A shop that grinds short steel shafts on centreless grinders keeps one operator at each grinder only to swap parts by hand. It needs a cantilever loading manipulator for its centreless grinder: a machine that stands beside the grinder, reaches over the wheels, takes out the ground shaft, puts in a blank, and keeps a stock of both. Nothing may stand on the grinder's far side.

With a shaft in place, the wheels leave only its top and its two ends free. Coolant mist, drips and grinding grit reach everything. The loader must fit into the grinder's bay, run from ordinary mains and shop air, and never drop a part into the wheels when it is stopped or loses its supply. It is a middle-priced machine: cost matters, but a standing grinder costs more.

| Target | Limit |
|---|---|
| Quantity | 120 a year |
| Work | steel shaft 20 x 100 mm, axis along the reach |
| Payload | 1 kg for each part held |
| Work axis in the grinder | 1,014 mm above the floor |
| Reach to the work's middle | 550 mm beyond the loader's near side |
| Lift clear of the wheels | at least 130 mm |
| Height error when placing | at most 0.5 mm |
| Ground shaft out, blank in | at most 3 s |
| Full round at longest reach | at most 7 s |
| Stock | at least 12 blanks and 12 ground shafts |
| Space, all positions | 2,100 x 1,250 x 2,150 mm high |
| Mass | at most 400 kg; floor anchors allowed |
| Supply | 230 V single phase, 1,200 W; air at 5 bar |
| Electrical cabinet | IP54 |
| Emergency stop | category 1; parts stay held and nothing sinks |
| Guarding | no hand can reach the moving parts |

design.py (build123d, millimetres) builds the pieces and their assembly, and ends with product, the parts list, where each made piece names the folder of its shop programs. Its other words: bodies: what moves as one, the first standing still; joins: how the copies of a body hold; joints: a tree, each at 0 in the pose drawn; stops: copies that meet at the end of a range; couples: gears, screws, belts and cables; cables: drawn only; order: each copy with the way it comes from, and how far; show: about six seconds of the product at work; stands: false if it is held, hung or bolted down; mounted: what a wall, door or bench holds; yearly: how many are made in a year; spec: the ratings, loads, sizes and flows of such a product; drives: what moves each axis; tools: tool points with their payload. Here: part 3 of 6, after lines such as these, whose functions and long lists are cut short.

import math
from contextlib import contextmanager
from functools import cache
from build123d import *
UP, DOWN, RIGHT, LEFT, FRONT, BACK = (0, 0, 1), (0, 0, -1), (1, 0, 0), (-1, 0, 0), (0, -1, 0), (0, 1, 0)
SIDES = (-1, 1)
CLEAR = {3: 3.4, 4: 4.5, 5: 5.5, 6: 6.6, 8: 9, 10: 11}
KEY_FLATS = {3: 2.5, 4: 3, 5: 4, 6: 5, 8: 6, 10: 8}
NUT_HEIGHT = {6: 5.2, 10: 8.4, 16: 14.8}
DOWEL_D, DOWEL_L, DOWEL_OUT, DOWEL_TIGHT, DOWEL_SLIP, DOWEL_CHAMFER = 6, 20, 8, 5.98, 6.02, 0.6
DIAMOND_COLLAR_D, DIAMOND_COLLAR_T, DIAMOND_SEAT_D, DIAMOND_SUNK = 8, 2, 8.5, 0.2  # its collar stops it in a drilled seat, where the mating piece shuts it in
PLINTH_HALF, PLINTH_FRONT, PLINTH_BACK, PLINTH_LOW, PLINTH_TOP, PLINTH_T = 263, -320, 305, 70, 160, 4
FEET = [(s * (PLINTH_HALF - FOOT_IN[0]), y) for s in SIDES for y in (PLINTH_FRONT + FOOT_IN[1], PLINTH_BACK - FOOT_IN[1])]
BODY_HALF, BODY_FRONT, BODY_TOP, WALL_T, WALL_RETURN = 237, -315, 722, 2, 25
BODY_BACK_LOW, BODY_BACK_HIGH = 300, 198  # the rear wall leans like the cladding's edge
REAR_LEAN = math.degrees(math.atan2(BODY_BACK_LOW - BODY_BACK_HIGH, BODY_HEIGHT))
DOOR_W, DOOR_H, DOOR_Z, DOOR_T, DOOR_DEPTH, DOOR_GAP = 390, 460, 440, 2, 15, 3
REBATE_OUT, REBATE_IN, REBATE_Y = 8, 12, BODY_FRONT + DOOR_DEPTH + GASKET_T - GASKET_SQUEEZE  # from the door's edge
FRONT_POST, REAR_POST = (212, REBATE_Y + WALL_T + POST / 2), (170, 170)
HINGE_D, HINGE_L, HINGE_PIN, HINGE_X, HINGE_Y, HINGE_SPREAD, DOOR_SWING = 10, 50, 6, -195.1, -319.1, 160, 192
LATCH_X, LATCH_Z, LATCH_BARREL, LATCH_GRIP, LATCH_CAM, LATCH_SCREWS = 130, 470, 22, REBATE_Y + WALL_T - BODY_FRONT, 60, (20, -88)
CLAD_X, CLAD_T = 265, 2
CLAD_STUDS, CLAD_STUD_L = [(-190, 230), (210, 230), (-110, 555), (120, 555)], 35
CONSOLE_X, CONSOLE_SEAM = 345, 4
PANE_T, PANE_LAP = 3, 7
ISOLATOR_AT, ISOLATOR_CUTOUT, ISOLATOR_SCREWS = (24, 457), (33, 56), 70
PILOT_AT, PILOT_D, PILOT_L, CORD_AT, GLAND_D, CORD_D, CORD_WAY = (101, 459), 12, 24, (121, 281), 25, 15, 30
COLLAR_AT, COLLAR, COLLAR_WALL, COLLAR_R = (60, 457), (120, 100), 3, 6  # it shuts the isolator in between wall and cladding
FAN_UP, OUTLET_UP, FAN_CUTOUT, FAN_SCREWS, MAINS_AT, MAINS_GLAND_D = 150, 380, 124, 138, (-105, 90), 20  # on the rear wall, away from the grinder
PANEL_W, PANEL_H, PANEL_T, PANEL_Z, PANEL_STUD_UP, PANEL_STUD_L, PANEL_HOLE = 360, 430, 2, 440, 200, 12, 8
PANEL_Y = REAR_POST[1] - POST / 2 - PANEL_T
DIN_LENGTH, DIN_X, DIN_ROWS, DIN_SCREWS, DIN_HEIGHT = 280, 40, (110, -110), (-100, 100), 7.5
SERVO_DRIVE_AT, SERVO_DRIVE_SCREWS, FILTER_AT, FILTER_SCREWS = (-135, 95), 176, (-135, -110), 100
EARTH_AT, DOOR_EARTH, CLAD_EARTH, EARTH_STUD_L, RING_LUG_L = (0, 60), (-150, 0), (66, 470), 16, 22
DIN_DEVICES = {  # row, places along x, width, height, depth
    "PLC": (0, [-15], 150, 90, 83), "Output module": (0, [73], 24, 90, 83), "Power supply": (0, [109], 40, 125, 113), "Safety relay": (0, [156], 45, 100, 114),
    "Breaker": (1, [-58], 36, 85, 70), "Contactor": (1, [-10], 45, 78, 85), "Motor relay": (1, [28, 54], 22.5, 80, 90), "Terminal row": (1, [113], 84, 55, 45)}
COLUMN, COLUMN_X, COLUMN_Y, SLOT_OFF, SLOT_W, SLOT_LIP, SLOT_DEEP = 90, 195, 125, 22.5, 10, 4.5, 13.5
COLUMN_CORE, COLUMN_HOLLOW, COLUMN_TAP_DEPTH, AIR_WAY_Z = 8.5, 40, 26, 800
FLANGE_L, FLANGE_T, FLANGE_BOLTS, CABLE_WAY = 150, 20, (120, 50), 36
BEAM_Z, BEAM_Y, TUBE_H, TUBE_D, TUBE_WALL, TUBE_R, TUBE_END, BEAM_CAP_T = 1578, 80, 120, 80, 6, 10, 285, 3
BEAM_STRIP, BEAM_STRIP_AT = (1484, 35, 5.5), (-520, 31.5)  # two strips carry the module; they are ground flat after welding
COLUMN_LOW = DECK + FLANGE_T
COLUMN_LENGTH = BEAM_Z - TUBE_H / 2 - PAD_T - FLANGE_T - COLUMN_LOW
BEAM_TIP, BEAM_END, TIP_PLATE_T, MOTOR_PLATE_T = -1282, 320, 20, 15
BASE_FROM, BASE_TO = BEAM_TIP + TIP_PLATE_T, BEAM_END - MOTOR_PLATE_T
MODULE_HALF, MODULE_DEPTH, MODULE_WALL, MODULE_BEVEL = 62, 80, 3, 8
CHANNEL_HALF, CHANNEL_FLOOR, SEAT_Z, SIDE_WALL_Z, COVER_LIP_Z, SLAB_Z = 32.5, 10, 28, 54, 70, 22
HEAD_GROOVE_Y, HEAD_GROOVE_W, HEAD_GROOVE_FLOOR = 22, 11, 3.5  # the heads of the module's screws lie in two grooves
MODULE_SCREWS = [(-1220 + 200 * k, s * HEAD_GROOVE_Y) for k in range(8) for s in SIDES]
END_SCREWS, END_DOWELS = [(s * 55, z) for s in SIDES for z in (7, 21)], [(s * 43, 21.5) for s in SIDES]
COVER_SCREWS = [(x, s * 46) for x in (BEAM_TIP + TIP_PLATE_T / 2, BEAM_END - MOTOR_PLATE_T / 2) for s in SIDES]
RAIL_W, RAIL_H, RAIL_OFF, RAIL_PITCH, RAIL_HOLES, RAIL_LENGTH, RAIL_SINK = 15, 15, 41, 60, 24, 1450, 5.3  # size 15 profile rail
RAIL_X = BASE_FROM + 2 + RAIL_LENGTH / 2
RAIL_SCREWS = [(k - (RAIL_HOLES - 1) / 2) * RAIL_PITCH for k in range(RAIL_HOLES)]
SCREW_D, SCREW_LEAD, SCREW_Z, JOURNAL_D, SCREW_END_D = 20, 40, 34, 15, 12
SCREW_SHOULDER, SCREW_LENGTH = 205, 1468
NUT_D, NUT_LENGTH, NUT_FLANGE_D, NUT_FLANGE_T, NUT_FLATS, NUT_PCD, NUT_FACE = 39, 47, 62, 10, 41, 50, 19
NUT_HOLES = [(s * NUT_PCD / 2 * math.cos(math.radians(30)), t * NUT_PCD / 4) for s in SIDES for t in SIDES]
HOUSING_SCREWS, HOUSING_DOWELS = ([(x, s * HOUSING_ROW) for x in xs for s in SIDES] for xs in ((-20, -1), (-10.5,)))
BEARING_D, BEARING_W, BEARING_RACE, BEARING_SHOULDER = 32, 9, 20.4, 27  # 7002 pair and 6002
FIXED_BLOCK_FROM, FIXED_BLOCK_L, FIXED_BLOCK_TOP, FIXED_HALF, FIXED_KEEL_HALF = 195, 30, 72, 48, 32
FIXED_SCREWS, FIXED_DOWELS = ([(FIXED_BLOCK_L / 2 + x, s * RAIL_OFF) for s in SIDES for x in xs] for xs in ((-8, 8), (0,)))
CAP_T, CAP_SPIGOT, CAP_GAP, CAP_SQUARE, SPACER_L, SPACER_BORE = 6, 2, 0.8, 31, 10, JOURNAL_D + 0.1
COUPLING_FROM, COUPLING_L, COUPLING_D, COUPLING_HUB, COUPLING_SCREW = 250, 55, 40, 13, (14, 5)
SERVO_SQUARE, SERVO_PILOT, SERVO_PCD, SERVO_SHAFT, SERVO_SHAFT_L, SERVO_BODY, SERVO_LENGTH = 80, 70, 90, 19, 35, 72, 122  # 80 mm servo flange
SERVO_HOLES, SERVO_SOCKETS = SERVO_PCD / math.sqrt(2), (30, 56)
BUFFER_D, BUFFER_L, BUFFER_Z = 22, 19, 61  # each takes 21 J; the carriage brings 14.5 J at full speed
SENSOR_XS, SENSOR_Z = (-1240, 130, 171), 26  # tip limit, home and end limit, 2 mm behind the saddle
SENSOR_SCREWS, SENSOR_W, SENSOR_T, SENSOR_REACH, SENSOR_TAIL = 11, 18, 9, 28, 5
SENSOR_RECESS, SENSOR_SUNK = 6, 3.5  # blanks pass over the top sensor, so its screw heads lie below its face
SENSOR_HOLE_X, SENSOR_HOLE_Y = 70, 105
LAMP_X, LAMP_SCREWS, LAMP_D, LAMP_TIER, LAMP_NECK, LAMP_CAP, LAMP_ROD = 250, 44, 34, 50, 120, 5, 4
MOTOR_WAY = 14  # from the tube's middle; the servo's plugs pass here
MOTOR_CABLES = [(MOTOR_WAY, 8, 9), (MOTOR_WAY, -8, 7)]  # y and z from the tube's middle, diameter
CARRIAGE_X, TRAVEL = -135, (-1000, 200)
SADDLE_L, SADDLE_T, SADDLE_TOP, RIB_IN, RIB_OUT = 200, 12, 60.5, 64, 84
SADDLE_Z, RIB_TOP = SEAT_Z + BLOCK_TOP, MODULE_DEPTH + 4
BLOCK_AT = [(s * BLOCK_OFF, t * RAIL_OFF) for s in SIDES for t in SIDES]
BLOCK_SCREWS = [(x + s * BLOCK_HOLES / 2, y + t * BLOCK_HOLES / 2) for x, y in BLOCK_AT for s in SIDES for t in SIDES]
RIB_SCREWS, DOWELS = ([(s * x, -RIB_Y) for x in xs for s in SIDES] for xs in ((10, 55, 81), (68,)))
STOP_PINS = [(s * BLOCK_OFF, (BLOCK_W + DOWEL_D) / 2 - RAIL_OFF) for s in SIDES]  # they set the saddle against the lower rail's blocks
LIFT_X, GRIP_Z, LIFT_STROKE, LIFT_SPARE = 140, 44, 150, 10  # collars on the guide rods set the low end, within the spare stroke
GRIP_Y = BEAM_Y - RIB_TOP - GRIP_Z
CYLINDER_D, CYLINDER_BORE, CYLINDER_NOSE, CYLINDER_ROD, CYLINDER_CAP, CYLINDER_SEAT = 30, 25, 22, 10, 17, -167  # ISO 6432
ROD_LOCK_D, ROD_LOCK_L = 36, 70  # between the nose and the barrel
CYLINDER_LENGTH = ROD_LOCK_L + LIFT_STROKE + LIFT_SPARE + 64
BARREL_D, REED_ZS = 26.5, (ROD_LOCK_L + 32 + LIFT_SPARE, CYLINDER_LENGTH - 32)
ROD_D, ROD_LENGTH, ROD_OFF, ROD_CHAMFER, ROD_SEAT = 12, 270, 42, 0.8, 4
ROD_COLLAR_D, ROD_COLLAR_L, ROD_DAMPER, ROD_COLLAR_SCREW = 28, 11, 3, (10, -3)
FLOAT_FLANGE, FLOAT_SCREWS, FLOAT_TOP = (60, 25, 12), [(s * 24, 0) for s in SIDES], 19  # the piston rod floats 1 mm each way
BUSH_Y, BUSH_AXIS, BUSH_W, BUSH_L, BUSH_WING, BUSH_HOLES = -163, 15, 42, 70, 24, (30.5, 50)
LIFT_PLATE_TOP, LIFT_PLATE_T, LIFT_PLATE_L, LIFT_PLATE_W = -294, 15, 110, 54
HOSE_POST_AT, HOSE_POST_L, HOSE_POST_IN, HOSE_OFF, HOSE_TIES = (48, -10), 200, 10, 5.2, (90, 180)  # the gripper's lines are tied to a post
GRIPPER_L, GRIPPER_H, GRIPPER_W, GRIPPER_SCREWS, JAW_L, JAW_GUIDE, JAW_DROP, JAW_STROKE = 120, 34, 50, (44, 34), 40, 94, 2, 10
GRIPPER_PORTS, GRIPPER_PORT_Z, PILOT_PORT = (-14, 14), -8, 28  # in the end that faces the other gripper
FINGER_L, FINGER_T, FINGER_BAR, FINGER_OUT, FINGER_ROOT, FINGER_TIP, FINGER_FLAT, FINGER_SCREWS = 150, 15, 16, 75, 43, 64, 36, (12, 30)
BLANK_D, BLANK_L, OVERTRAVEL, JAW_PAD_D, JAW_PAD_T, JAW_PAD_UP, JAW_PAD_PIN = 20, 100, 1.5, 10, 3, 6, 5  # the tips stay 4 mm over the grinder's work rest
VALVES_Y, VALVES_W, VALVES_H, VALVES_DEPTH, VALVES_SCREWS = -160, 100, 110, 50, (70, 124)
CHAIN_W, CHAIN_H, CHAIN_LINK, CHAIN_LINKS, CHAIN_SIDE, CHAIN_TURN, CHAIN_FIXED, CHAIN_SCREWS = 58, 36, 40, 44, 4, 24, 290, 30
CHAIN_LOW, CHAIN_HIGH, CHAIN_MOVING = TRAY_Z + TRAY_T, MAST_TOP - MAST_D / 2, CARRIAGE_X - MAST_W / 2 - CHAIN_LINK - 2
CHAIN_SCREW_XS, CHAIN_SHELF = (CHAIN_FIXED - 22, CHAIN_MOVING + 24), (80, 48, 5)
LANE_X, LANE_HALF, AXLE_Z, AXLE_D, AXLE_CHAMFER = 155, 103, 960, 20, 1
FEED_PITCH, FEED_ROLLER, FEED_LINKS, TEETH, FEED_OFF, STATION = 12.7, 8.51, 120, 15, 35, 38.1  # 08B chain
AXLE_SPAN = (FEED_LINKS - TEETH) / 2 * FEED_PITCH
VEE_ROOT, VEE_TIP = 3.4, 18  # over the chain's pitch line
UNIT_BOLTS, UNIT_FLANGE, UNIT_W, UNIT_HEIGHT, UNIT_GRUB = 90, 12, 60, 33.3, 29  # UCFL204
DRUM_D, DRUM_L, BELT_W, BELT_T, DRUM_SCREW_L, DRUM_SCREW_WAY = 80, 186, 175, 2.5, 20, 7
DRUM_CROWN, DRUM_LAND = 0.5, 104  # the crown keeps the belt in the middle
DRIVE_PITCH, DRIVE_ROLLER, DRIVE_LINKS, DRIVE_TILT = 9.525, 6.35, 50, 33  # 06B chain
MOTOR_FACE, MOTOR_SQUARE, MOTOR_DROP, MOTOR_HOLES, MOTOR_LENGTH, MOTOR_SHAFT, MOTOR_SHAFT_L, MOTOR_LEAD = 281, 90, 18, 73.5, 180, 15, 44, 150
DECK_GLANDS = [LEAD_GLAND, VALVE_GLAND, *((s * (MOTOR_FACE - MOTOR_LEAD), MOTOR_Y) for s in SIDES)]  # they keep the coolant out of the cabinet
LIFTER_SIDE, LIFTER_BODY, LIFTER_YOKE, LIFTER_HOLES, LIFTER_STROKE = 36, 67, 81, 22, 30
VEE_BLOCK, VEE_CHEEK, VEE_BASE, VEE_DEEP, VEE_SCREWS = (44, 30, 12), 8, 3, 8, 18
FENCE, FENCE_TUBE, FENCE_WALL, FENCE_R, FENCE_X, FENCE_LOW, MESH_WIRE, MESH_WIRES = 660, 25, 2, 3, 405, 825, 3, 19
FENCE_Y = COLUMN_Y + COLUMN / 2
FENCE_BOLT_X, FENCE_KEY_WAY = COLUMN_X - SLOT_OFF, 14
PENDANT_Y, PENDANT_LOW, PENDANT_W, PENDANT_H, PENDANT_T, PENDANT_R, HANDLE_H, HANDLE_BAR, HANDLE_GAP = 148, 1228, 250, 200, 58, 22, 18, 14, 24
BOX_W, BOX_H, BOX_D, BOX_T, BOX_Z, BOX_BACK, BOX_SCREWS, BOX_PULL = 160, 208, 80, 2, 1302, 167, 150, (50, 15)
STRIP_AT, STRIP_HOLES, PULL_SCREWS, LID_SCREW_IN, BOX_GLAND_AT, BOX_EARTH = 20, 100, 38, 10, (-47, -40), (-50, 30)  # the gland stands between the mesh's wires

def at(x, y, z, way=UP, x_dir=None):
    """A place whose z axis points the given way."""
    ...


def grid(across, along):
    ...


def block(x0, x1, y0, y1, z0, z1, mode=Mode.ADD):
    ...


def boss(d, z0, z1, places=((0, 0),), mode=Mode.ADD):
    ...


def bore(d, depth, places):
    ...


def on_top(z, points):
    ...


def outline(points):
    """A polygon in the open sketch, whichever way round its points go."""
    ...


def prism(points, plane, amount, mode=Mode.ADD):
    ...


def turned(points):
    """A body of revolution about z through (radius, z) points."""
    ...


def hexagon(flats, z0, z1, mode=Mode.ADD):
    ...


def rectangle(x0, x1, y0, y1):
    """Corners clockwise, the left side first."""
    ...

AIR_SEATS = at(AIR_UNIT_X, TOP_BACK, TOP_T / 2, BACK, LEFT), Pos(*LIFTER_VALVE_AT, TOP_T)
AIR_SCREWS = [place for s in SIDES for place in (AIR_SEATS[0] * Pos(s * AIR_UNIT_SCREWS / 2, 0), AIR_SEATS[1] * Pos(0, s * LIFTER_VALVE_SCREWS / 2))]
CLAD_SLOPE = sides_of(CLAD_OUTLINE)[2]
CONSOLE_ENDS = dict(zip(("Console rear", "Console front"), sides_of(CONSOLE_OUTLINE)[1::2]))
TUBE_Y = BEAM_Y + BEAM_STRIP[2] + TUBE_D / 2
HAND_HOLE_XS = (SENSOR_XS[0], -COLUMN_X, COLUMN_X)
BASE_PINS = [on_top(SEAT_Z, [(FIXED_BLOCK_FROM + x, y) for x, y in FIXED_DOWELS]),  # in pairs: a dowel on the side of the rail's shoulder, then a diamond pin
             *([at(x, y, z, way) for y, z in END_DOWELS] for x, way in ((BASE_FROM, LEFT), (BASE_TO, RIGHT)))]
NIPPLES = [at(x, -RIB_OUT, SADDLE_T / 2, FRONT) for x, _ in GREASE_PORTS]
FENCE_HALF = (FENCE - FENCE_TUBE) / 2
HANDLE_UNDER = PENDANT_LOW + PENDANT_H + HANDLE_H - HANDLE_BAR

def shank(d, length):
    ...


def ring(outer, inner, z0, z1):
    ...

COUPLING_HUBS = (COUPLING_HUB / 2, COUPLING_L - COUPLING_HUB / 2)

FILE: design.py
def make_coupling():
    r = COUPLING_D / 2
    bellows = [(r - 3 * (k % 2), 17 + 2.1 * k) for k in range(11)]
    with BuildPart() as coupling:
        turned([(SCREW_END_D / 2, 0), (r, 0), *bellows, (r, COUPLING_L), (SERVO_SHAFT / 2, COUPLING_L), (SERVO_SHAFT / 2, 34), (15, 34), (15, 21), (SCREW_END_D / 2, 21)])
        for z in COUPLING_HUBS:  # a screw draws each hub's slit shut
            block(0, r, -0.6, 0.6, z - COUPLING_HUB / 2, z + COUPLING_HUB / 2, Mode.SUBTRACT)
            head = [at(*COUPLING_SCREW, z, BACK)]
            bore(4, r, head)
            bore(CLEAR[4], COUPLING_SCREW[1], head)
            boss(7.5, 0, r, head, Mode.SUBTRACT)
    return coupling.part


def make_servo_case():
    half = SERVO_SQUARE / 2
    with BuildPart() as case:
        with BuildSketch():
            RectangleRounded(SERVO_SQUARE, SERVO_SQUARE, 5)
        extrude(amount=SERVO_BODY)
        with Locations(*grid(SERVO_SQUARE - 6, SERVO_SQUARE - 6)):  # room for the screws
            boss(26, 8, SERVO_BODY, mode=Mode.SUBTRACT)
        turned([(0, SERVO_BODY), (32, SERVO_BODY), (32, SERVO_LENGTH - 26), (36, SERVO_LENGTH - 24), (36, SERVO_LENGTH - 4), (32, SERVO_LENGTH), (0, SERVO_LENGTH)])
        boss(SERVO_PILOT - 0.03, -3, 0)
        bore(CLEAR[6], 8, on_top(8, grid(SERVO_HOLES, SERVO_HOLES)))
        boss(SERVO_SHAFT + 0.2, -3, SERVO_BODY, mode=Mode.SUBTRACT)
        boss(41, 11, SERVO_BODY - 9, mode=Mode.SUBTRACT)  # the stator's bore
        for (_, y, _), z in zip(MOTOR_CABLES, SERVO_SOCKETS):  # power and encoder sockets
            block(half, half + 10, y - 8, y + 8, z - 10, z + 10)
    return case.part


def make_servo_rotor():
    with BuildPart() as rotor:
        boss(SERVO_SHAFT, -SERVO_SHAFT_L, SERVO_BODY - 0.1)
        boss(40, 12, SERVO_BODY - 10)
    return rotor.part


def make_buffer():
    r = BUFFER_D / 2
    with BuildPart() as buffer:
        turned(shank(6, 10) + [(r - 2, 0), (r, 6), (r, BUFFER_L - 6), (r - 2, BUFFER_L), (6, BUFFER_L), (6, 8), (0, 8)])
        hexagon(KEY_FLATS[6], 4, 8, Mode.SUBTRACT)
    return buffer.part


def make_sensor():
    with BuildPart() as sensor:
        block(-SENSOR_W / 2, SENSOR_W / 2, -SENSOR_TAIL, SENSOR_REACH, 0, SENSOR_T)
        bore(CLEAR[3], SENSOR_T, on_top(SENSOR_T, [(s * SENSOR_SCREWS / 2, 0) for s in SIDES]))
    return sensor.part


def make_top_sensor():
    with BuildPart() as sensor:
        add(make_sensor())
        for s in SIDES:
            block(s * (SENSOR_SCREWS - SENSOR_RECESS) / 2, s * SENSOR_W / 2, -SENSOR_TAIL, SENSOR_RECESS / 2, SENSOR_T - SENSOR_SUNK, SENSOR_T, Mode.SUBTRACT)
    return sensor.part


def make_lamp_base():
    with BuildPart() as base:
        with BuildSketch():
            RectangleRounded(LAMP_SCREWS + 12, 32, 6)
        extrude(amount=4)
        turned([(0, 4), (15, 4), (15, 46), (8, 48), (8, 72), (LAMP_D / 2, 96), (LAMP_D / 2, LAMP_NECK), (0, LAMP_NECK)])
        top = LAMP_NECK + 3 * LAMP_TIER + LAMP_CAP
        boss(LAMP_ROD, LAMP_NECK, top)  # the centre screw that ties the tiers
        boss(2 * LAMP_ROD, top, top + 1.5)
        bore(CLEAR[4], 4, on_top(4, [(s * LAMP_SCREWS / 2, 0) for s in SIDES]))
    return base.part


def lamp_tier(high):
    with BuildPart() as tier:
        boss(LAMP_D, 0, high)
        boss(LAMP_ROD, 0, high, mode=Mode.SUBTRACT)
    return tier.part


def chain_headings(travel):
    """The slope of each link of the energy chain, from 0 in the tray to 180 on top, with the carriage at this travel."""
    bend = 180 / CHAIN_TURN
    lying = ((CHAIN_FIXED - CHAIN_MOVING - travel) / CHAIN_LINK + CHAIN_LINKS - bend) / 2
    return [min(max(k + 0.5 - lying, 0), bend) * CHAIN_TURN for k in range(CHAIN_LINKS)]


def chain_link(*bars):
    """From its pins at x = 0 to its eyes; it bends toward +z only. The cross bars lie at the given sides."""
    half, high, relief = CHAIN_W / 2, CHAIN_H / 2, CHAIN_H / 2 * math.tan(math.radians(CHAIN_TURN / 2 + 0.5))
    with BuildPart() as link:
        for y, lap, recess in ((half - CHAIN_SIDE, 0, CHAIN_LINK), (half - CHAIN_SIDE / 2, CHAIN_LINK, 0)):
            with BuildSketch(Plane.XZ.offset(y), Plane.XZ.offset(-y - CHAIN_SIDE / 2)):
                outline([(0, -high), (CHAIN_LINK, -high), (CHAIN_LINK, 0), (CHAIN_LINK - relief, high), (relief, high), (0, 0)])
                with Locations((lap, 0)):
                    Circle(13)
                with Locations((recess, 0)):
                    Circle(13.2, mode=Mode.SUBTRACT)
                with Locations((CHAIN_LINK, 0)):
                    Circle(5.1, mode=Mode.SUBTRACT)
                Circle(5)
                Circle(3, mode=Mode.SUBTRACT)
            extrude(amount=CHAIN_SIDE / 2)
        with Locations(*[(CHAIN_LINK / 2, 0, s * (high - 1.5)) for s in bars]):
            Box(12, CHAIN_W - 2 * CHAIN_SIDE, 3)
    return link.part


def make_fixed_link():
    x = CHAIN_FIXED - CHAIN_SCREW_XS[0]
    with BuildPart() as link:
        add(chain_link(-1))
        block(x - 8, x + 8, CHAIN_SIDE - CHAIN_W / 2, CHAIN_W / 2 - CHAIN_SIDE, -CHAIN_H / 2, 3 - CHAIN_H / 2)
        bore(CLEAR[5], 3, on_top(3 - CHAIN_H / 2, [(x, s * CHAIN_SCREWS / 2) for s in SIDES]))
    return link.part


def make_chain_bracket():
    """The moving end; its pins have play in the last link's eyes."""
    half, pin = CHAIN_W / 2 - CHAIN_SIDE, CHAIN_H / 2 + 1.5
    with BuildPart() as bracket:
        with BuildSketch(Plane.XZ.offset(half - 3), Plane.XZ.offset(-half + 0.1)):
            outline(rectangle(-6, CHAIN_LINK, 0, CHAIN_H))
        extrude(amount=2.9)
        block(4, CHAIN_LINK, 3 - half, half - 3, 0, 3)
        boss(7, half - 1, CHAIN_W / 2, [at(0, 0, pin, way) for way in (FRONT, BACK)])
        bore(CLEAR[5], 3, on_top(3, [(CHAIN_SCREW_XS[1] - CHAIN_MOVING, s * CHAIN_SCREWS / 2) for s in SIDES]))
    return bracket.part


CYLINDER_PORTS = (ROD_LOCK_L + CYLINDER_CAP / 2, CYLINDER_LENGTH - CYLINDER_CAP / 2)


def make_lift_cylinder():
    r, end, lock, cap = CYLINDER_D / 2, CYLINDER_LENGTH, ROD_LOCK_D / 2, ROD_LOCK_L + CYLINDER_CAP
    with BuildPart() as body:
        turned([(0, -CYLINDER_NOSE), (CYLINDER_NOSE / 2, -CYLINDER_NOSE), (CYLINDER_NOSE / 2, 0), (lock, 0), (lock, ROD_LOCK_L), (r, ROD_LOCK_L), (r, cap), (BARREL_D / 2, cap),
                (BARREL_D / 2, end - CYLINDER_CAP), (r, end - CYLINDER_CAP), (r, end), (0, end)])
        boss(CYLINDER_BORE, cap, end - CYLINDER_CAP, mode=Mode.SUBTRACT)
        boss(CYLINDER_ROD + 0.2, -CYLINDER_NOSE, cap, mode=Mode.SUBTRACT)
        bore(5, 5, [at(0, -lock, ROD_LOCK_L / 2, FRONT)])  # air that frees the lock
        bore(9.73, 6, [at(0, -r, z, FRONT) for z in CYLINDER_PORTS])  # G1/8
    return body.part


ROD_TIP = LIFT_PLATE_TOP + 3


def make_piston_rod():
    piston = CYLINDER_SEAT - ROD_TIP + ROD_LOCK_L + CYLINDER_CAP + LIFT_SPARE + LIFT_STROKE / 2
    with BuildPart() as rod:
        boss(CYLINDER_ROD, 0, piston + 1)
        boss(CYLINDER_BORE - 0.2, piston + 0.1, piston + CYLINDER_LENGTH - ROD_LOCK_L - 2 * CYLINDER_CAP - LIFT_STROKE - LIFT_SPARE - 0.1)
    return rod.part


def make_floating_flange():
    with BuildPart() as body:
        with BuildSketch():
            RectangleRounded(*FLOAT_FLANGE[:2], 5)
        extrude(amount=FLOAT_FLANGE[2])
        boss(22, 0, 6, mode=Mode.SUBTRACT)
        boss(16, 0, FLOAT_FLANGE[2], mode=Mode.SUBTRACT)
        bore(CLEAR[5], FLOAT_FLANGE[2], on_top(FLOAT_FLANGE[2], FLOAT_SCREWS))
    return body.part


def make_floating_nut():
    with BuildPart() as nut:
        boss(20, 0, 6)
        boss(14, 6, FLOAT_TOP)
        hexagon(17, FLOAT_FLANGE[2] + 1, FLOAT_TOP)
        boss(CYLINDER_ROD, 0, FLOAT_TOP, mode=Mode.SUBTRACT)
    return nut.part


COLLAR_HEAD = at(*ROD_COLLAR_SCREW, ROD_DAMPER + ROD_COLLAR_L / 2, FRONT)


def make_rod_collar():
    r, top = ROD_COLLAR_D / 2, ROD_DAMPER + ROD_COLLAR_L
    with BuildPart() as collar:
        add(ring(ROD_COLLAR_D, ROD_D, ROD_DAMPER, top))
        block(0, r, -0.6, 0.6, 0, top, Mode.SUBTRACT)  # its screw draws this slit shut
        bore(4, r, [COLLAR_HEAD])
        bore(CLEAR[4], -ROD_COLLAR_SCREW[1], [COLLAR_HEAD])
        boss(7.5, 0, r, [COLLAR_HEAD], Mode.SUBTRACT)
    return collar.part


def make_cable_tie():
    with BuildPart() as tie:
        with BuildSketch():
            for grow, mode in ((1, Mode.ADD), (0, Mode.SUBTRACT)):
                Circle(3 + grow, mode=mode)
                with Locations((HOSE_OFF - 0.5, 0)):
                    RectangleRounded(5.6 + 2 * grow, 14 + 2 * grow, 2 + grow, mode=mode)
        extrude(amount=3.6)
    return tie.part


def elbow(thread, screwed, size, tube, tall=None):
    """A push-in elbow; its tube leaves along x, one size above the seat. A tall one takes a second tube at its top."""
    with BuildPart() as fitting:
        boss(thread, -screwed, 0)
        hexagon(size, 0, 0.4 * size)
        boss(size - 0.4, 0.4 * size, tall or 1.55 * size)
        with Locations(at(0, 0, size, RIGHT)):
            boss(size - 2, 0, 1.6 * size)
            boss(tube + 0.2, 0.5 * size, 1.6 * size, mode=Mode.SUBTRACT)
        if tall:
            bore(tube + 0.2, size, [Pos(0, 0, tall)])
    return fitting.part


def make_reed_switch():
    with BuildPart() as switch:
        block(-4, 4, -22, -12, -11, 11)
        boss(BARREL_D, -11, 11, mode=Mode.SUBTRACT)
        boss(BARREL_D + 1, -3, 3, mode=Mode.SUBTRACT)  # its band lies here
    return switch.part


def make_ball_bush():
    with BuildPart() as body:
        half = [(BUSH_W / 2, 0), (BUSH_W / 2, BUSH_WING), (9.5, BUSH_WING), (7.5, BUSH_WING + 4)]
        prism(half + [(-x, z) for x, z in half[::-1]], Plane.XZ.offset(-BUSH_L / 2), BUSH_L)
        ends = [at(0, s * BUSH_L / 2, BUSH_AXIS, (0, s, 0)) for s in SIDES]
        bore(ROD_D + 0.04, BUSH_L, ends[:1])
        bore(21, 5, ends)
        bore(4.3, BUSH_WING, on_top(BUSH_WING, grid(*BUSH_HOLES)))
    return body.part


def jaw_section(play):
    """Half of the T-slot: each jaw runs on a long guide bar of its own, which passes beside the other jaw."""
    neck, low = FINGER_T / 2 + play, 4 - GRIPPER_H - play
    return [(neck, -GRIPPER_H - JAW_DROP), (neck, low), (21 + play, low), (21 + play, 14 - GRIPPER_H + play), (8 - play, 14 - GRIPPER_H + play), (8 - play, 10 - GRIPPER_H + play)]


def make_gripper_body():
    half, reach = jaw_section(0.03), JAW_L + JAW_STROKE + 0.5
    (y1, z0), (y0, z1) = half[2], half[4]
    with BuildPart() as body:  # a piston of 20 lies over each jaw
        block(-GRIPPER_L / 2, GRIPPER_L / 2, -GRIPPER_W / 2, GRIPPER_W / 2, -GRIPPER_H, 0)
        chamfer(body.edges().filter_by(Axis.Z), 2)
        prism(half + [(-y, z) for y, z in half[::-1]], Plane.YZ.offset(-reach), 2 * reach, Mode.SUBTRACT)
        for s in SIDES:
            block(-GRIPPER_L, GRIPPER_L, s * y0, s * y1, z0, z1, Mode.SUBTRACT)
        bore(5, 12, on_top(0, grid(*GRIPPER_SCREWS)))
        bore(5, 5, [at(GRIPPER_L / 2, y, GRIPPER_PORT_Z, RIGHT) for y in GRIPPER_PORTS])
    return body.part

def make_gripper_jaw():
    (neck, foot), _, (y1, z0), _, (y0, z1), (_, top) = jaw_section(0)
    with BuildPart() as jaw:
        block(0.5, JAW_L + 0.5, -neck, neck, foot, top)
        block(0.5, JAW_L + 0.5, 0, y1, z0, top)
        block(-JAW_GUIDE / 2, JAW_GUIDE / 2, y0, y1, z0, z1)
        bore(5, 10, [at(x, 0, foot, DOWN) for x in FINGER_SCREWS])
    return jaw.part


def make_valve_terminal():
    with BuildPart() as valves:
        block(-VALVES_W / 2, VALVES_W / 2, -VALVES_SCREWS[1] / 2 - 5, VALVES_SCREWS[1] / 2 + 5, 0, 3)
        block(-VALVES_W / 2, VALVES_W / 2, -VALVES_H / 2, VALVES_H / 2, 3, VALVES_DEPTH)
        with Locations((0, 0, VALVES_DEPTH + 9)):  # four valves with two coils each, and the rod locks' valve at the bottom
            with GridLocations(1, 20, 1, 5):
                Box(VALVES_W - 16, 18, 18)
        bore(CLEAR[4], 3, on_top(3, grid(*VALVES_SCREWS)))
    return valves.part


def make_bearing_unit():
    with BuildPart() as housing:
        with BuildSketch():
            lean = math.asin((UNIT_W / 2 - 11.5) / (UNIT_BOLTS / 2))
            corners = [(UNIT_W / 2 * math.sin(lean), UNIT_W / 2 * math.cos(lean)), (UNIT_BOLTS / 2 + 11.5 * math.sin(lean), 11.5 * math.cos(lean))]
            with BuildLine():
                for s in SIDES:
                    (a, b), (c, d) = [(s * x, s * y) for x, y in corners]
                    ThreePointArc((-a, b), (0, s * UNIT_W / 2), (a, b))
                    Line((a, b), (c, d))
                    ThreePointArc((c, d), (s * (UNIT_BOLTS / 2 + 11.5), 0), (c, -d))
                    Line((c, -d), (a, -b))
            make_face()
        extrude(amount=UNIT_FLANGE)
        boss(UNIT_W - 5, UNIT_FLANGE, 25.5)
        boss(28.3, 0, 25.5, mode=Mode.SUBTRACT)
        bore(12, UNIT_FLANGE, on_top(UNIT_FLANGE, [(s * UNIT_BOLTS / 2, 0) for s in SIDES]))
    return housing.part


def make_bearing_insert():
    with BuildPart() as insert:
        add(ring(28.2, AXLE_D, 2.3, UNIT_HEIGHT))
        bore(6, 6, [at(14.1, 0, UNIT_GRUB, RIGHT)])
    return insert.part


def sprocket(pitch, roller, thick, hole, hub, length, key, screw):
    """15 teeth about z = 0, the hub toward +z; a gap, the keyway and the set screw point along +x."""
    r, seat = pitch / 2 / math.sin(math.pi / TEETH), 0.505 * roller
    with BuildPart() as wheel:
        with BuildSketch(Plane.XY.offset(-thick / 2)):
            Circle(r + 0.2 * pitch)
            with PolarLocations(r, TEETH):
                Circle(seat, mode=Mode.SUBTRACT)
                Polygon((-0.35 * seat, -0.93 * seat), (seat, -1.5 * seat), (seat, 1.5 * seat), (-0.35 * seat, 0.93 * seat), align=None, mode=Mode.SUBTRACT)
        extrude(amount=thick)
        boss(hub, thick / 2, length - thick / 2)
        boss(hole, -length, length, mode=Mode.SUBTRACT)
        block(0, hole / 2 + key / 2 - 0.2, -key / 2, key / 2, -length, length, Mode.SUBTRACT)
        bore(screw, hub / 2, [at(hub / 2, 0, 12, RIGHT)])
    return wheel.part


def make_motor_sprocket():
    with BuildPart() as wheel:
        add(sprocket(DRIVE_PITCH, DRIVE_ROLLER, 5.3, MOTOR_SHAFT, 34, 25, 5, 6))
        turned([(MOTOR_SHAFT / 2, -2), (17, -2), (17, -6), (14, -8), (MOTOR_SHAFT / 2, -8)])  # friction disc and cup spring; it slips at 72 N on the infeed's V tips
        hexagon(30, -13, -8)
        boss(MOTOR_SHAFT, -13, 0, mode=Mode.SUBTRACT)
        block(0, MOTOR_SHAFT / 2 + 2.3, -2.5, 2.5, -13, 0, Mode.SUBTRACT)
    return wheel.part


def chain_place(s, pitch, links):
    """The place s pitches clockwise along a chain round two equal sprockets, at the origin and on +x; its y points outward."""
    r, run = pitch / 2 / math.sin(math.pi / TEETH), (links - TEETH) / 2
    back, s = divmod(s % links, links / 2)
    place = Pos(s * pitch, r) if s < run else Pos(run * pitch, 0) * Rot(0, 0, (run - s) * 360 / TEETH) * Pos(0, r)
    return Pos(run * pitch, 0) * Rot(0, 0, 180) * place if back else place


def roller_chain(pitch, roller, links, inner, plate, phase=0, vees=False):
    r, span = pitch / 2 / math.sin(math.pi / TEETH), (links - TEETH) / 2 * pitch
    with BuildPart() as chain:
        with BuildSketch(Plane.XY.offset(inner / 2), Plane.XY.offset(-inner / 2 - pitch / 5)):
            with Locations((span / 2, 0)):
                SlotCenterToCenter(span, 2 * r + plate)
                SlotCenterToCenter(span, 2 * r - plate, mode=Mode.SUBTRACT)
            if vees:
                with Locations(*[chain_place((STATION * (k + 0.5) - GRIP_Y) / pitch, pitch, links) for k in range(round(links * pitch / STATION))]):
                    root, tip = STATION / 2 - (plate / 2 - VEE_ROOT), STATION / 2 - (VEE_TIP - VEE_ROOT)
                    Polygon((-root, plate / 2), (-8, 0), (8, 0), (root, plate / 2), (tip, VEE_TIP), (-tip, VEE_TIP), align=None)
        extrude(amount=pitch / 5)
        boss(roller, -inner / 2, inner / 2, [chain_place(phase + k, pitch, links) for k in range(links)])
    return chain.part


def make_belt():
    with BuildPart() as belt:
        with BuildSketch():
            with Locations((AXLE_SPAN / 2, 0)):
                SlotCenterToCenter(AXLE_SPAN, DRUM_D + 2 * BELT_T)
                SlotCenterToCenter(AXLE_SPAN, DRUM_D, mode=Mode.SUBTRACT)
        extrude(amount=BELT_W / 2, both=True)
        r, sink = DRUM_D / 2, DRUM_CROWN * (BELT_W - DRUM_LAND) / (DRUM_L - DRUM_LAND)
        for x, turn in ((0, 90), (AXLE_SPAN, -90)):  # its edges hug the drums' crown
            with BuildSketch(Plane(Pos(x, 0) * Rot(0, 0, turn) * Plane.XZ.location)) as edges_in:
                for s in SIDES:
                    outline([(r, s * DRUM_LAND / 2), (r + 1, s * BELT_W / 2), (r - sink, s * BELT_W / 2)])
            revolve(edges_in.sketch, axis=Axis((x, 0, 0), UP), revolution_arc=180)
    return belt.part


def make_gear_motor():
    with BuildPart() as motor:
        with BuildSketch():
            with Locations((0, -MOTOR_DROP)):
                RectangleRounded(MOTOR_SQUARE, MOTOR_SQUARE, 6)
        extrude(amount=-72)
        boss(MOTOR_SQUARE - 2, -MOTOR_LENGTH, -72, [(0, -MOTOR_DROP)])
        bore(MOTOR_SHAFT + 0.1, 40, [Pos(0, 0, 0)])
        bore(6, 14, on_top(0, [(x, y - MOTOR_DROP) for x, y in grid(MOTOR_HOLES, MOTOR_HOLES)]))
    return motor.part


def make_gear_motor_shaft():
    with BuildPart() as shaft:
        boss(MOTOR_SHAFT, -39.9, MOTOR_SHAFT_L)
        block(0, MOTOR_SHAFT / 2 + 2, -2.5, 2.5, MOTOR_SHAFT_L - 24, MOTOR_SHAFT_L - 2)  # its key
    return shaft.part


LIFTER_PORTS, LIFTER_RODS = (8, LIFTER_BODY - 8), [(-11, 11), (11, -11)]


def make_lifter_body():
    with BuildPart() as body:
        with BuildSketch():
            RectangleRounded(LIFTER_SIDE, LIFTER_SIDE, 4)
        extrude(amount=LIFTER_BODY)
        bore(10.1, LIFTER_BODY - 14, [Pos(0, 0, LIFTER_BODY)])
        bore(5.1, LIFTER_BODY - 14, on_top(LIFTER_BODY, LIFTER_RODS))
        bore(5, 10, [at(x, y, 0, DOWN) for x, y in grid(LIFTER_HOLES, LIFTER_HOLES)])
        bore(5, 5, [at(0, -LIFTER_SIDE / 2, z, FRONT) for z in LIFTER_PORTS])
    return body.part


def make_lifter_yoke():
    with BuildPart() as yoke:
        with BuildSketch(Plane.XY.offset(LIFTER_YOKE)):
            RectangleRounded(LIFTER_SIDE - 2, LIFTER_SIDE - 2, 4)
        extrude(amount=-8)
        boss(10, 14, LIFTER_YOKE - 8)
        boss(5, 14, LIFTER_YOKE - 8, LIFTER_RODS)
        bore(4, 8, on_top(LIFTER_YOKE, [(0, s * VEE_SCREWS / 2) for s in SIDES]))
    return yoke.part


def make_workpiece():
    with BuildPart() as shaft:
        boss(BLANK_D, -BLANK_L / 2, BLANK_L / 2)
        chamfer(shaft.edges().filter_by(GeomType.CIRCLE), 1)
    return shaft.part


def make_mesh():
    span = FENCE - 2 * FENCE_TUBE
    steps = [span * ((k + 1) / (MESH_WIRES + 1) - 0.5) for k in range(MESH_WIRES)]
    with BuildPart() as mesh:
        boss(MESH_WIRE, -span / 2, span / 2, [at(0, u, 1, RIGHT) for u in steps] + [at(u, 0, -1, BACK) for u in steps])
    return mesh.part


SCREEN, SCREEN_AT, STOP_AT = (174, 126), (-6, 96), (96, 184)
KEY_STRIPS = [(-112, -98, 30, 162), (86, 104, 30, 150), (-84, 66, 166, 176)]


def make_pendant():
    with BuildPart() as case:
        with BuildSketch():
            RectangleRounded(PENDANT_W, PENDANT_H, PENDANT_R, align=(Align.CENTER, Align.MIN))
        extrude(amount=PENDANT_T)
        chamfer(case.edges().group_by(Axis.Z)[-1], 5)
        with BuildSketch(Plane.XY.offset(16)):  # handle
            with Locations((0, PENDANT_H + HANDLE_H - 40)):
                RectangleRounded(176, 80, 18)
        extrude(amount=34)
        with BuildSketch():
            with Locations((0, HANDLE_UNDER - PENDANT_LOW - HANDLE_GAP / 2)):
                RectangleRounded(110, HANDLE_GAP, 10)
        extrude(amount=PENDANT_T, mode=Mode.SUBTRACT)
        with Locations((*SCREEN_AT, PENDANT_T)):
            Box(SCREEN[0] + 3, SCREEN[1] + 3, 6, mode=Mode.SUBTRACT)  # room for the glass's gasket
        boss(44, PENDANT_T - 10, PENDANT_T, [STOP_AT])
    return case.part


def make_pendant_screen():
    with BuildPart() as screen:
        with Locations((*SCREEN_AT, PENDANT_T - 2)):
            Box(*SCREEN, 2)
    return screen.part


def key_strip(k):
    with BuildPart() as keys:
        block(*KEY_STRIPS[k], PENDANT_T, PENDANT_T + 1.5)
    return keys.part


def make_stop_button():
    with BuildPart() as button:
        turned([(0, 0), (10, 0), (10, 10), (15, 10), (15, 16), (11, 20), (0, 21)])
    return button.part


def make_lid_pull():
    with BuildPart() as pull:
        block(-5, 5, -26, 26, 0, 14)
        fillet(pull.edges().filter_by(Axis.X).group_by(Axis.Z)[-1], 5)
        block(-5, 5, -13, 13, 0, 9, Mode.SUBTRACT)
        bore(4, 8, [at(0, s * PULL_SCREWS / 2, 0, DOWN) for s in SIDES])
    return pull.part


# Where each copy lies, in the order of assembly. Set screws, and all screws on the carriage and the conveyors, are fitted with thread locker.

PLACES, BODIES, JOINS, STEPS = {}, {"frame": []}, [], [[]]


def lay(piece, places, body="frame"):
    """Adds copies of a piece to a body and gives their names."""
    known = PLACES.setdefault(piece, [])
    names = [f"{piece}-{len(known) + k + 1}" for k in range(len(places))]
    known += places
    BODIES.setdefault(body, []).extend(names)
    return names


def put(names, way, travel=100, then=None, last=None, **more):
    """One step: the copies lie at the end of a straight way, which a second and a third move may lead to."""
    way = [round(v, 4) for v in way]
    moves = [list(move) for move in (then, last) if move]
    STEPS[-1].append({"put": names, **({"path": [[v * travel for v in way], *moves]} if moves else {"from": way, "travel": travel}), **more})
    return names


def wind(names, how="wound"):
    STEPS[-1].append({"put": names, "in_place": how})
    return names


def fit(piece, places, way=None, travel=100, body="frame", **more):
    """Lays copies and puts them in from the given way, or each along its own z axis."""
    names = lay(piece, places, body)
    ways = [tuple(round(v, 4) + 0 for v in way or Plane(place).z_dir) for place in places]
    for each in dict.fromkeys(ways):
        put([name for name, w in zip(names, ways) if w == each], each, travel, **more)
    return names


def screws(kind, d, length, places, body="frame", travel=None, **more):
    return fit(f"{kind} M{d}x{length}", places, travel=travel or length + 5, body=body, **more)


def join(how, these, those):
    """Joins each of these to its partner among those, or all of them to one."""
    JOINS.extend([a, b, how] for a, b in zip(these, those * len(these)))


@contextmanager
def bench(name, way, travel=300, **more):
    """What is fitted inside is built aside, and then put in as one."""
    STEPS.append([])
    yield
    steps = STEPS.pop()
    STEPS[-1].append({"group": name, "steps": steps})
    put([f"@{name}"], way, travel, **more)


def line(wall, places, body="frame"):
    """Lines cable holes in a wall."""
    join("press", fit("Cable bush", places, travel=15, body=body), wall)


def pin(holder, places, body="frame", piece="Dowel"):
    """Presses dowels into a piece; the places lie on its face and point out of it."""
    join("press", fit(piece, [place * Pos(0, 0, DOWEL_OUT - DOWEL_L) for place in places], travel=30, body=body), holder)


def locate(holder, pairs):
    """Presses a dowel and a diamond pin into each pair of holes, the diamond's relief toward the dowel."""
    pin(holder, [first for first, _ in pairs])
    diamonds = [at(*second.position, tuple(Plane(second).z_dir), first.position - second.position) for first, second in pairs]
    pin(holder, [place * Pos(0, 0, -DIAMOND_SUNK) for place in diamonds], piece="Diamond pin")


def clinch(sheet, d, places, body="frame"):
    """Presses nuts into a sheet's far face; the places lie on that face and point to the screws' heads."""
    join("press", fit(f"Clinch nut M{d}", [place * FLIP for place in places], travel=10, body=body), sheet)


def ground(stud, body="frame", **way):
    """Clamps an earth wire's lug on its stud."""
    for piece, z in (("Earth lug", 1), ("Lock washer", 2), ("Nut M6", 3.6)):
        fit(piece, [stud * Pos(0, 0, z)], body=body, **way)


def on(frame, z, points):
    return [frame * Pos(x, y, z) for x, y in points]


def outward(side, x, y, z):
    """A place with y up and z along world x, to the given side."""
    return at(x, y, z, (side, 0, 0), (0, side, 0))


def along_edge(a, b):
    """A place on a sheet's edge, with x from a to b and z away from the sheet."""
    way = Vector(b) - Vector(a)
    return at(*a, 0, (-way.Y, way.X, 0), way)


FLIP = Rot(180, 0, 0)
REAR_WALL = Pos(0, BODY_BACK_LOW, PLINTH_TOP) * Rot(REAR_LEAN, 0, 0) * at(0, -WALL_T, 0.5, BACK, LEFT)
DOOR = at(0, BODY_FRONT + DOOR_T, DOOR_Z, FRONT)
CLADDING = at(CLAD_X - CLAD_T, 0, 0, RIGHT)
PANEL = at(0, PANEL_Y + PANEL_T, PANEL_Z, FRONT)
MODULE = at(0, BEAM_Y, BEAM_Z, FRONT)
CARRIAGE = MODULE * Pos(CARRIAGE_X, 0, RIB_TOP)
JUNCTION = at(COLUMN_X + (COLUMN + BOX_W) / 2, BOX_BACK, BOX_Z, FRONT)
AIR_UNIT, LIFTER_VALVE = (Pos(0, 0, BODY_TOP) * place for place in AIR_SEATS)
PANEL_STUDS = grid(2 * REAR_POST[0], 2 * PANEL_STUD_UP)
DOOR_STUD, CLAD_STUD = (frame * Pos(*place) * FLIP * Rot(0, 0, 90) for frame, place in ((DOOR, DOOR_EARTH), (CLADDING, CLAD_EARTH)))
BOX_STUD = JUNCTION * Pos(*BOX_EARTH, BOX_T)
HINGE_ZS = [DOOR_Z + s * HINGE_SPREAD for s in SIDES]
DOORWAY = {"travel": 120, "then": (0, -700, 0)}
HANDS = {"unload": -1, "load": 1}
LANES = {"outfeed": -1, "infeed": 1}


def build_cabinet():
    plinth = fit("Plinth", [Pos(0, 0, PLINTH_TOP - PLINTH_T)])
    join("weld", fit("Foot plate", on_top(PLINTH_LOW, FEET), DOWN), plinth)
    earth = Pos(*EARTH_AT, PLINTH_TOP)
    join("weld", fit("Earth stud", [earth]), plinth)
    posts = fit("Post", [at(s * x, y, PLINTH_TOP, FRONT, UP) for x, y in (FRONT_POST, REAR_POST) for s in SIDES], UP)
    join("weld", fit("Panel stud", on(PANEL, 0, PANEL_STUDS)), [post for post in posts[2:] for _ in SIDES])
    top = fit("Top plate", [Pos(0, 0, BODY_TOP)])
    rebate = fit("Door rebate", [at(0, REBATE_Y + WALL_T, DOOR_Z, FRONT)])
    front = fit("Front wall", [at(0, BODY_FRONT + WALL_T, PLINTH_TOP, FRONT)])
    join("weld", rebate, front)
    sides = fit("Left wall", [at(-BODY_HALF, 0, PLINTH_TOP, RIGHT)], LEFT) + fit("Right wall", [at(BODY_HALF - WALL_T, 0, PLINTH_TOP, RIGHT)])
    join("weld", fit("Switch collar", [Pos(BODY_HALF, *COLLAR_AT)], RIGHT), sides[1:])
    filters = {"Filter fan": REAR_WALL * Pos(0, FAN_UP, WALL_T), "Outlet filter": REAR_WALL * Pos(0, OUTLET_UP, WALL_T)}
    filter_screws = [place for seat in filters.values() for place in on(seat, 0, grid(FAN_SCREWS, FAN_SCREWS))]
    with bench("rear wall", BACK):
        rear = fit("Rear wall", [REAR_WALL])
        clinch(rear, 4, [place * Pos(0, 0, -WALL_T) for place in filter_screws])
    join("weld", sides, front)
    join("weld", sides, rear)
    for deck in (plinth, top):
        join("weld", posts + front + sides, deck)
    join("weld", fit("Hinge pin", [Pos(HINGE_X, HINGE_Y, z) for z in HINGE_ZS], FRONT), front)
    for x, y in FEET:
        with bench(f"foot {x:.0f} {y:.0f}", DOWN):
            put(lay("Foot", [Pos(x, y, 0) * Rot(0, 0, 180 * (y < 0))]) + lay("Foot stud", [Pos(x, y, 0)]), UP)
            fit("Nut M16", [Pos(x, y, PLINTH_LOW - NUT_HEIGHT[16])])
    fit("Cord gland", [at(BODY_HALF, *CORD_AT, RIGHT)])
    fit("Cord gland nut", [at(BODY_HALF - WALL_T, *CORD_AT, LEFT)], **DOORWAY)
    with bench("cladding", RIGHT):
        skin, isolator = fit("Cladding", [CLADDING]), CLADDING * Pos(*ISOLATOR_AT, CLAD_T)
        ears = [(0, s * ISOLATOR_SCREWS / 2) for s in SIDES]
        clinch(skin, 4, on(isolator, -CLAD_T, ears))
        join("weld", fit("Cladding edge", [CLADDING * Pos(0, 0, CLAD_T) * along_edge(*CLAD_SLOPE)]) + fit("Earth stud", [CLAD_STUD]), skin)
        join("weld", fit("Weld stud", [at(CLAD_X - CLAD_T, y, z, LEFT) for y, z in CLAD_STUDS]), skin)
        fit("Spacer sleeve", [at(CLAD_X - CLAD_T, y, z, LEFT) for y, z in CLAD_STUDS])
        face = at(CONSOLE_X - CLAD_T, 0, 0, RIGHT)
        with bench("console", RIGHT):
            console = fit("Console", [face])
            for piece, edge in CONSOLE_ENDS.items():
                join("weld", fit(piece, [face * along_edge(*edge) * Pos(0, 0, -CLAD_T)]), console)
        join("weld", console, skin)
        join("glue", fit("Console pane", [at(CONSOLE_X - CLAD_T - PANE_T, 0, 0, RIGHT)], LEFT, 150), console)  # with foam tape, which bears the pane's swelling
        ground(CLAD_STUD)
        fit("Isolator", [isolator])
        screws("Button screw", 4, 10, on(isolator, 4, ears))
        fit("Pilot lamp", [CLADDING * Pos(*PILOT_AT, CLAD_T)])
        fit("Pilot lamp nut", [CLADDING * Pos(*PILOT_AT) * FLIP])
        join("glue", fit("Switch gasket", [CLADDING * Pos(*COLLAR_AT) * FLIP]), skin)
    fit("Nut M6", [at(BODY_HALF - WALL_T, y, z, LEFT) for y, z in CLAD_STUDS], **DOORWAY)
    ground(earth, **DOORWAY)
    for piece, place in filters.items():
        fit(piece, [place])
    screws("Button screw", 4, 12, [place * Pos(0, 0, 6) for place in filter_screws])
    fit("Mains gland", [REAR_WALL * Pos(*MAINS_AT, WALL_T)])
    fit("Mains gland nut", [REAR_WALL * Pos(*MAINS_AT) * FLIP], travel=20, then=DOORWAY["then"])
    fit("Deck gland", [at(x, y, BODY_TOP, DOWN) for x, y in DECK_GLANDS], **DOORWAY)


def build_controls():
    cases = {piece: [(x, y + s * span / 2) for s in SIDES] for piece, (x, y), span in (("Servo drive", SERVO_DRIVE_AT, SERVO_DRIVE_SCREWS), ("Mains filter", FILTER_AT, FILTER_SCREWS))}
    rail_screws = [(DIN_X + x, y) for x in DIN_SCREWS for y in DIN_ROWS]
    with bench("controls", FRONT, 600):
        clinch(fit("Mounting plate", [PANEL]), 4, on(PANEL, 0, sum(cases.values(), rail_screws)))
        for (piece, holes), place in zip(cases.items(), (SERVO_DRIVE_AT, FILTER_AT)):
            fit(piece, on(PANEL, PANEL_T, [place]))
            screws("Button screw", 4, 8, on(PANEL, PANEL_T + 3, holes))
        rails = fit("DIN rail", on(PANEL, PANEL_T, [(DIN_X, y) for y in DIN_ROWS]))
        screws("Button screw", 4, 6, on(PANEL, PANEL_T + 1, rail_screws))
        for piece, (row, xs, *_) in DIN_DEVICES.items():
            join("snap", fit(piece, on(PANEL, PANEL_T, [(x, DIN_ROWS[row]) for x in xs])), [rails[row]])
    for piece, z in (("Washer M6", PANEL_T), ("Nut M6", PANEL_T + 1.6)):
        fit(piece, on(PANEL, z, PANEL_STUDS), travel=20)
    fit("Air unit", [AIR_UNIT])
    fit("Lifter valve", [LIFTER_VALVE])
    screws("Button screw", 4, 10, [Pos(0, 0, BODY_TOP) * place * Pos(0, 0, 3) for place in AIR_SCREWS])


def build_door():
    latch, ears = DOOR * Pos(LATCH_X, LATCH_Z - DOOR_Z, DOOR_T), [(0, y) for y in LATCH_SCREWS]
    join("glue", fit("Door gasket", [at(0, REBATE_Y, DOOR_Z, FRONT)]), ["Door rebate-1"])
    with bench("door", UP, 30, turn={"at": [HINGE_X, HINGE_Y, 0], "axis": DOWN, "angle": 120}, then=(0, -400, 0)):
        door = fit("Door", [DOOR], body="door")
        clinch(door, 4, on(latch, -DOOR_T, ears), "door")
        join("weld", fit("Hinge barrel", [Pos(HINGE_X, HINGE_Y, z) for z in HINGE_ZS], FRONT, body="door") + fit("Earth stud", [DOOR_STUD], body="door"), door)
        ground(DOOR_STUD, "door")
    put(lay("Latch", [latch], "door") + lay("Latch handle", [latch], "latch"), FRONT, turn={"at": [LATCH_X, 0, LATCH_Z], "axis": BACK, "angle": 90})
    screws("Button screw", 4, 10, on(latch, 4, ears), "door")


def build_columns():
    cores, top = grid(2 * SLOT_OFF, 2 * SLOT_OFF), COLUMN_LOW + COLUMN_LENGTH
    for s in SIDES:
        foot, head = at(s * COLUMN_X, COLUMN_Y, COLUMN_LOW, DOWN, BACK), Pos(s * COLUMN_X, COLUMN_Y, top)
        nuts = [at(s * FENCE_BOLT_X, FENCE_Y - SLOT_LIP, FENCE_LOW + FENCE / 2 + t * FENCE_HALF, BACK, UP) for t in SIDES]
        if s > 0:
            nuts += [at(COLUMN_X + COLUMN / 2 - SLOT_LIP, COLUMN_Y - SLOT_OFF, BOX_Z + t * BOX_SCREWS / 2, RIGHT, UP) for t in SIDES]
        with bench(f"{'left' if s < 0 else 'right'} column", UP):
            place = Pos(s * COLUMN_X, COLUMN_Y, COLUMN_LOW) * Rot(0, 0, 0 if s > 0 else 90)
            column, ways = fit("Column", [place]), [place * at(t * COLUMN / 2, 0, z - COLUMN_LOW, (t, 0, 0)) for t, z in zip(SIDES, (AIR_WAY_Z, BOX_Z))]
            join("press", fit(*(("Cable bush", ways[:1]) if s > 0 else ("Blind plug", ways)), travel=15), column)
            for nut in nuts:
                fit("Slot nut", [nut], UP, COLUMN_LENGTH)
            fit("Column flange", [foot, head])
            screws("Cap screw", 10, 30, [place for end in (foot, head) for place in on(end, FLANGE_T - 10.5, cores)])
        screws("Cap screw", 10, 35, on(foot * FLIP, 0, grid(*FLANGE_BOLTS)))
    with bench("beam", UP):
        tube = fit("Beam tube", [Pos(0, TUBE_Y, BEAM_Z)])
        join("weld", fit("Beam pad", on_top(top + FLANGE_T, [(s * COLUMN_X, COLUMN_Y) for s in SIDES]), DOWN), tube)
        join("weld", fit("Beam strip", [MODULE * Pos(BEAM_STRIP_AT[0], 0) * Rot(0, 0, turn) * Pos(0, BEAM_STRIP_AT[1]) for turn in (0, 180)]), tube)
        cap = at(TUBE_END, TUBE_Y, BEAM_Z, RIGHT)
        join("weld", fit("Beam cap", [at(BEAM_TIP, TUBE_Y, BEAM_Z, LEFT)]) + fit("Cable cap", [cap]), tube)
        join("press", fit("Split grommet", [cap * Pos(MOTOR_WAY, 0, BEAM_CAP_T)], travel=15), ["Cable cap-1"])
        join("press", fit("Hand hole plug", [at(x, TUBE_Y + TUBE_D / 2, BEAM_Z, BACK) for x in HAND_HOLE_XS], travel=15), tube)
        line(tube, [at(x, SENSOR_HOLE_Y, BEAM_Z - TUBE_H / 2, DOWN) for x in (SENSOR_XS[0], SENSOR_HOLE_X)])
    screws("Cap screw", 10, 30, [at(s * COLUMN_X + x, COLUMN_Y + y, top, DOWN) for s in SIDES for x, y in grid(*FLANGE_BOLTS)])


def build_module():
    def along(x, way=RIGHT):
        return MODULE * at(x, 0, SCREW_Z, way)

    def bearing(piece, x, way):
        rings = lay(f"{piece} outer ring", [along(x)]) + lay(f"{piece} inner ring", [along(x)], "screw")
        return put(rings, way)

    base = fit("Module base", [MODULE])
    screws("Cap screw", 6, 16, on(MODULE, HEAD_GROOVE_FLOOR, MODULE_SCREWS))
    locate(base, [[MODULE * place for place in pair] for pair in BASE_PINS])
    fit("Rail", on(MODULE, SEAT_Z, [(RAIL_X, s * RAIL_OFF) for s in SIDES]))
    screws("Cap screw", 4, 16, on(MODULE, SEAT_Z + RAIL_H - RAIL_SINK, [(RAIL_X + x, s * RAIL_OFF) for s in SIDES for x in RAIL_SCREWS]))
    for pair in (BLOCK_AT[:2], BLOCK_AT[2:]):
        fit("Rail block", on(MODULE * Pos(CARRIAGE_X, 0), SEAT_Z, pair), RIGHT, 600, "carriage")
    saddle, fixed_end = MODULE * Pos(CARRIAGE_X, 0, SADDLE_Z), FIXED_BLOCK_FROM + FIXED_BLOCK_L
    with bench("ball screw", FRONT):
        nut = along(CARRIAGE_X + NUT_FACE, LEFT)
        put(lay("Ball screw", [along(SCREW_SHOULDER, LEFT)], "screw") + lay("Ball nut", [nut], "carriage"), FRONT)
        fit("Nut housing", [MODULE * Pos(CARRIAGE_X, 0)], LEFT, 1200, "carriage")
        screws("Cap screw", 5, 20, on(nut * FLIP, NUT_FLANGE_T, NUT_HOLES), "carriage")
        bearing("Tip bearing", SCREW_SHOULDER - SCREW_LENGTH - BEARING_W, LEFT)
        join("snap", fit("Circlip", [along(SCREW_SHOULDER - SCREW_LENGTH - BEARING_W, LEFT)], body="screw"), ["Ball screw-1"])
        fit("Bearing block", [MODULE * Pos(FIXED_BLOCK_FROM, 0)], RIGHT)
        for k in range(2):
            bearing("Thrust bearing", SCREW_SHOULDER + k * BEARING_W, RIGHT)
        fit("Bearing cap", [along(fixed_end)])
        screws("Cap screw", 4, 14, on(along(fixed_end), CAP_T, grid(CAP_SQUARE, CAP_SQUARE)))
        fit("Bearing spacer", [along(fixed_end - CAP_SPIGOT)], body="screw")
        fit("Lock nut", [along(fixed_end - CAP_SPIGOT + SPACER_L)], body="screw")
        coupling = fit("Coupling", [along(COUPLING_FROM)], body="screw")
        fit("Buffer", [MODULE * at(FIXED_BLOCK_FROM, 0, BUFFER_Z, LEFT)], travel=20)
    screws("Cap screw", 5, 50, on(MODULE * Pos(FIXED_BLOCK_FROM, 0), FIXED_BLOCK_TOP - 5.5, FIXED_SCREWS))
    fit("Tip plate", [MODULE * Pos(BEAM_TIP, 0)], LEFT)
    screws("Cap screw", 5, 25, [MODULE * at(BEAM_TIP + 5.5, y, z, LEFT) for y, z in END_SCREWS])
    fit("Buffer", [MODULE * at(BASE_FROM, 0, BUFFER_Z, RIGHT)], travel=20)
    fit("Motor plate", [MODULE * Pos(BASE_TO, 0)], RIGHT)
    screws("Cap screw", 5, 20, [MODULE * at(BEAM_END - 5.5, y, z, RIGHT) for y, z in END_SCREWS])
    servo = at(BEAM_END, BEAM_Y - SCREW_Z, BEAM_Z, RIGHT)
    put(lay("Servo", [servo]) + lay("Servo rotor", [servo], "screw"), RIGHT)
    screws("Cap screw", 6, 20, on(servo, 8, grid(SERVO_HOLES, SERVO_HOLES)))
    screws("Cap screw", 4, 14, [along(COUPLING_FROM) * at(*COUPLING_SCREW, z, BACK) for z in COUPLING_HUBS], "screw")
    join("clamp", ["Ball screw-1", "Servo rotor-1"], coupling)
    with bench("saddle", FRONT):
        pin(fit("Saddle", [saddle], body="carriage"), on(CARRIAGE, 0, DOWELS) + [saddle * at(x, y, 0, DOWN) for x, y in STOP_PINS + HOUSING_DOWELS], "carriage")
        fit("Grease nipple", [saddle * place for place in NIPPLES], travel=20, body="carriage")
    screws("Cap screw", 4, 12, on(saddle, SADDLE_T - 4.5, BLOCK_SCREWS), "carriage")
    screws("Cap screw", 5, 16, on(saddle, SADDLE_T - 5.5, HOUSING_SCREWS), "carriage")
    fit("Module cover", [MODULE])
    screws("Button screw", 4, 10, on(MODULE, MODULE_DEPTH, COVER_SCREWS))
    for x in SENSOR_XS:
        fit_sensor(MODULE * at(x, -MODULE_HALF, SENSOR_Z, FRONT))


def fit_sensor(place, post=0, piece="End sensor", sunk=0):
    """It lies on the metal or on two posts, and looks out of its end or its top."""
    holes = [(s * SENSOR_SCREWS / 2, 0) for s in SIDES]
    if post:
        fit(f"Standoff {post}", on(place, 0, holes), travel=20)
    fit(piece, [place * Pos(0, 0, post)], travel=20)
    screws("Cap screw", 3, 10 if sunk else 14, on(place, post + SENSOR_T - sunk, holes))
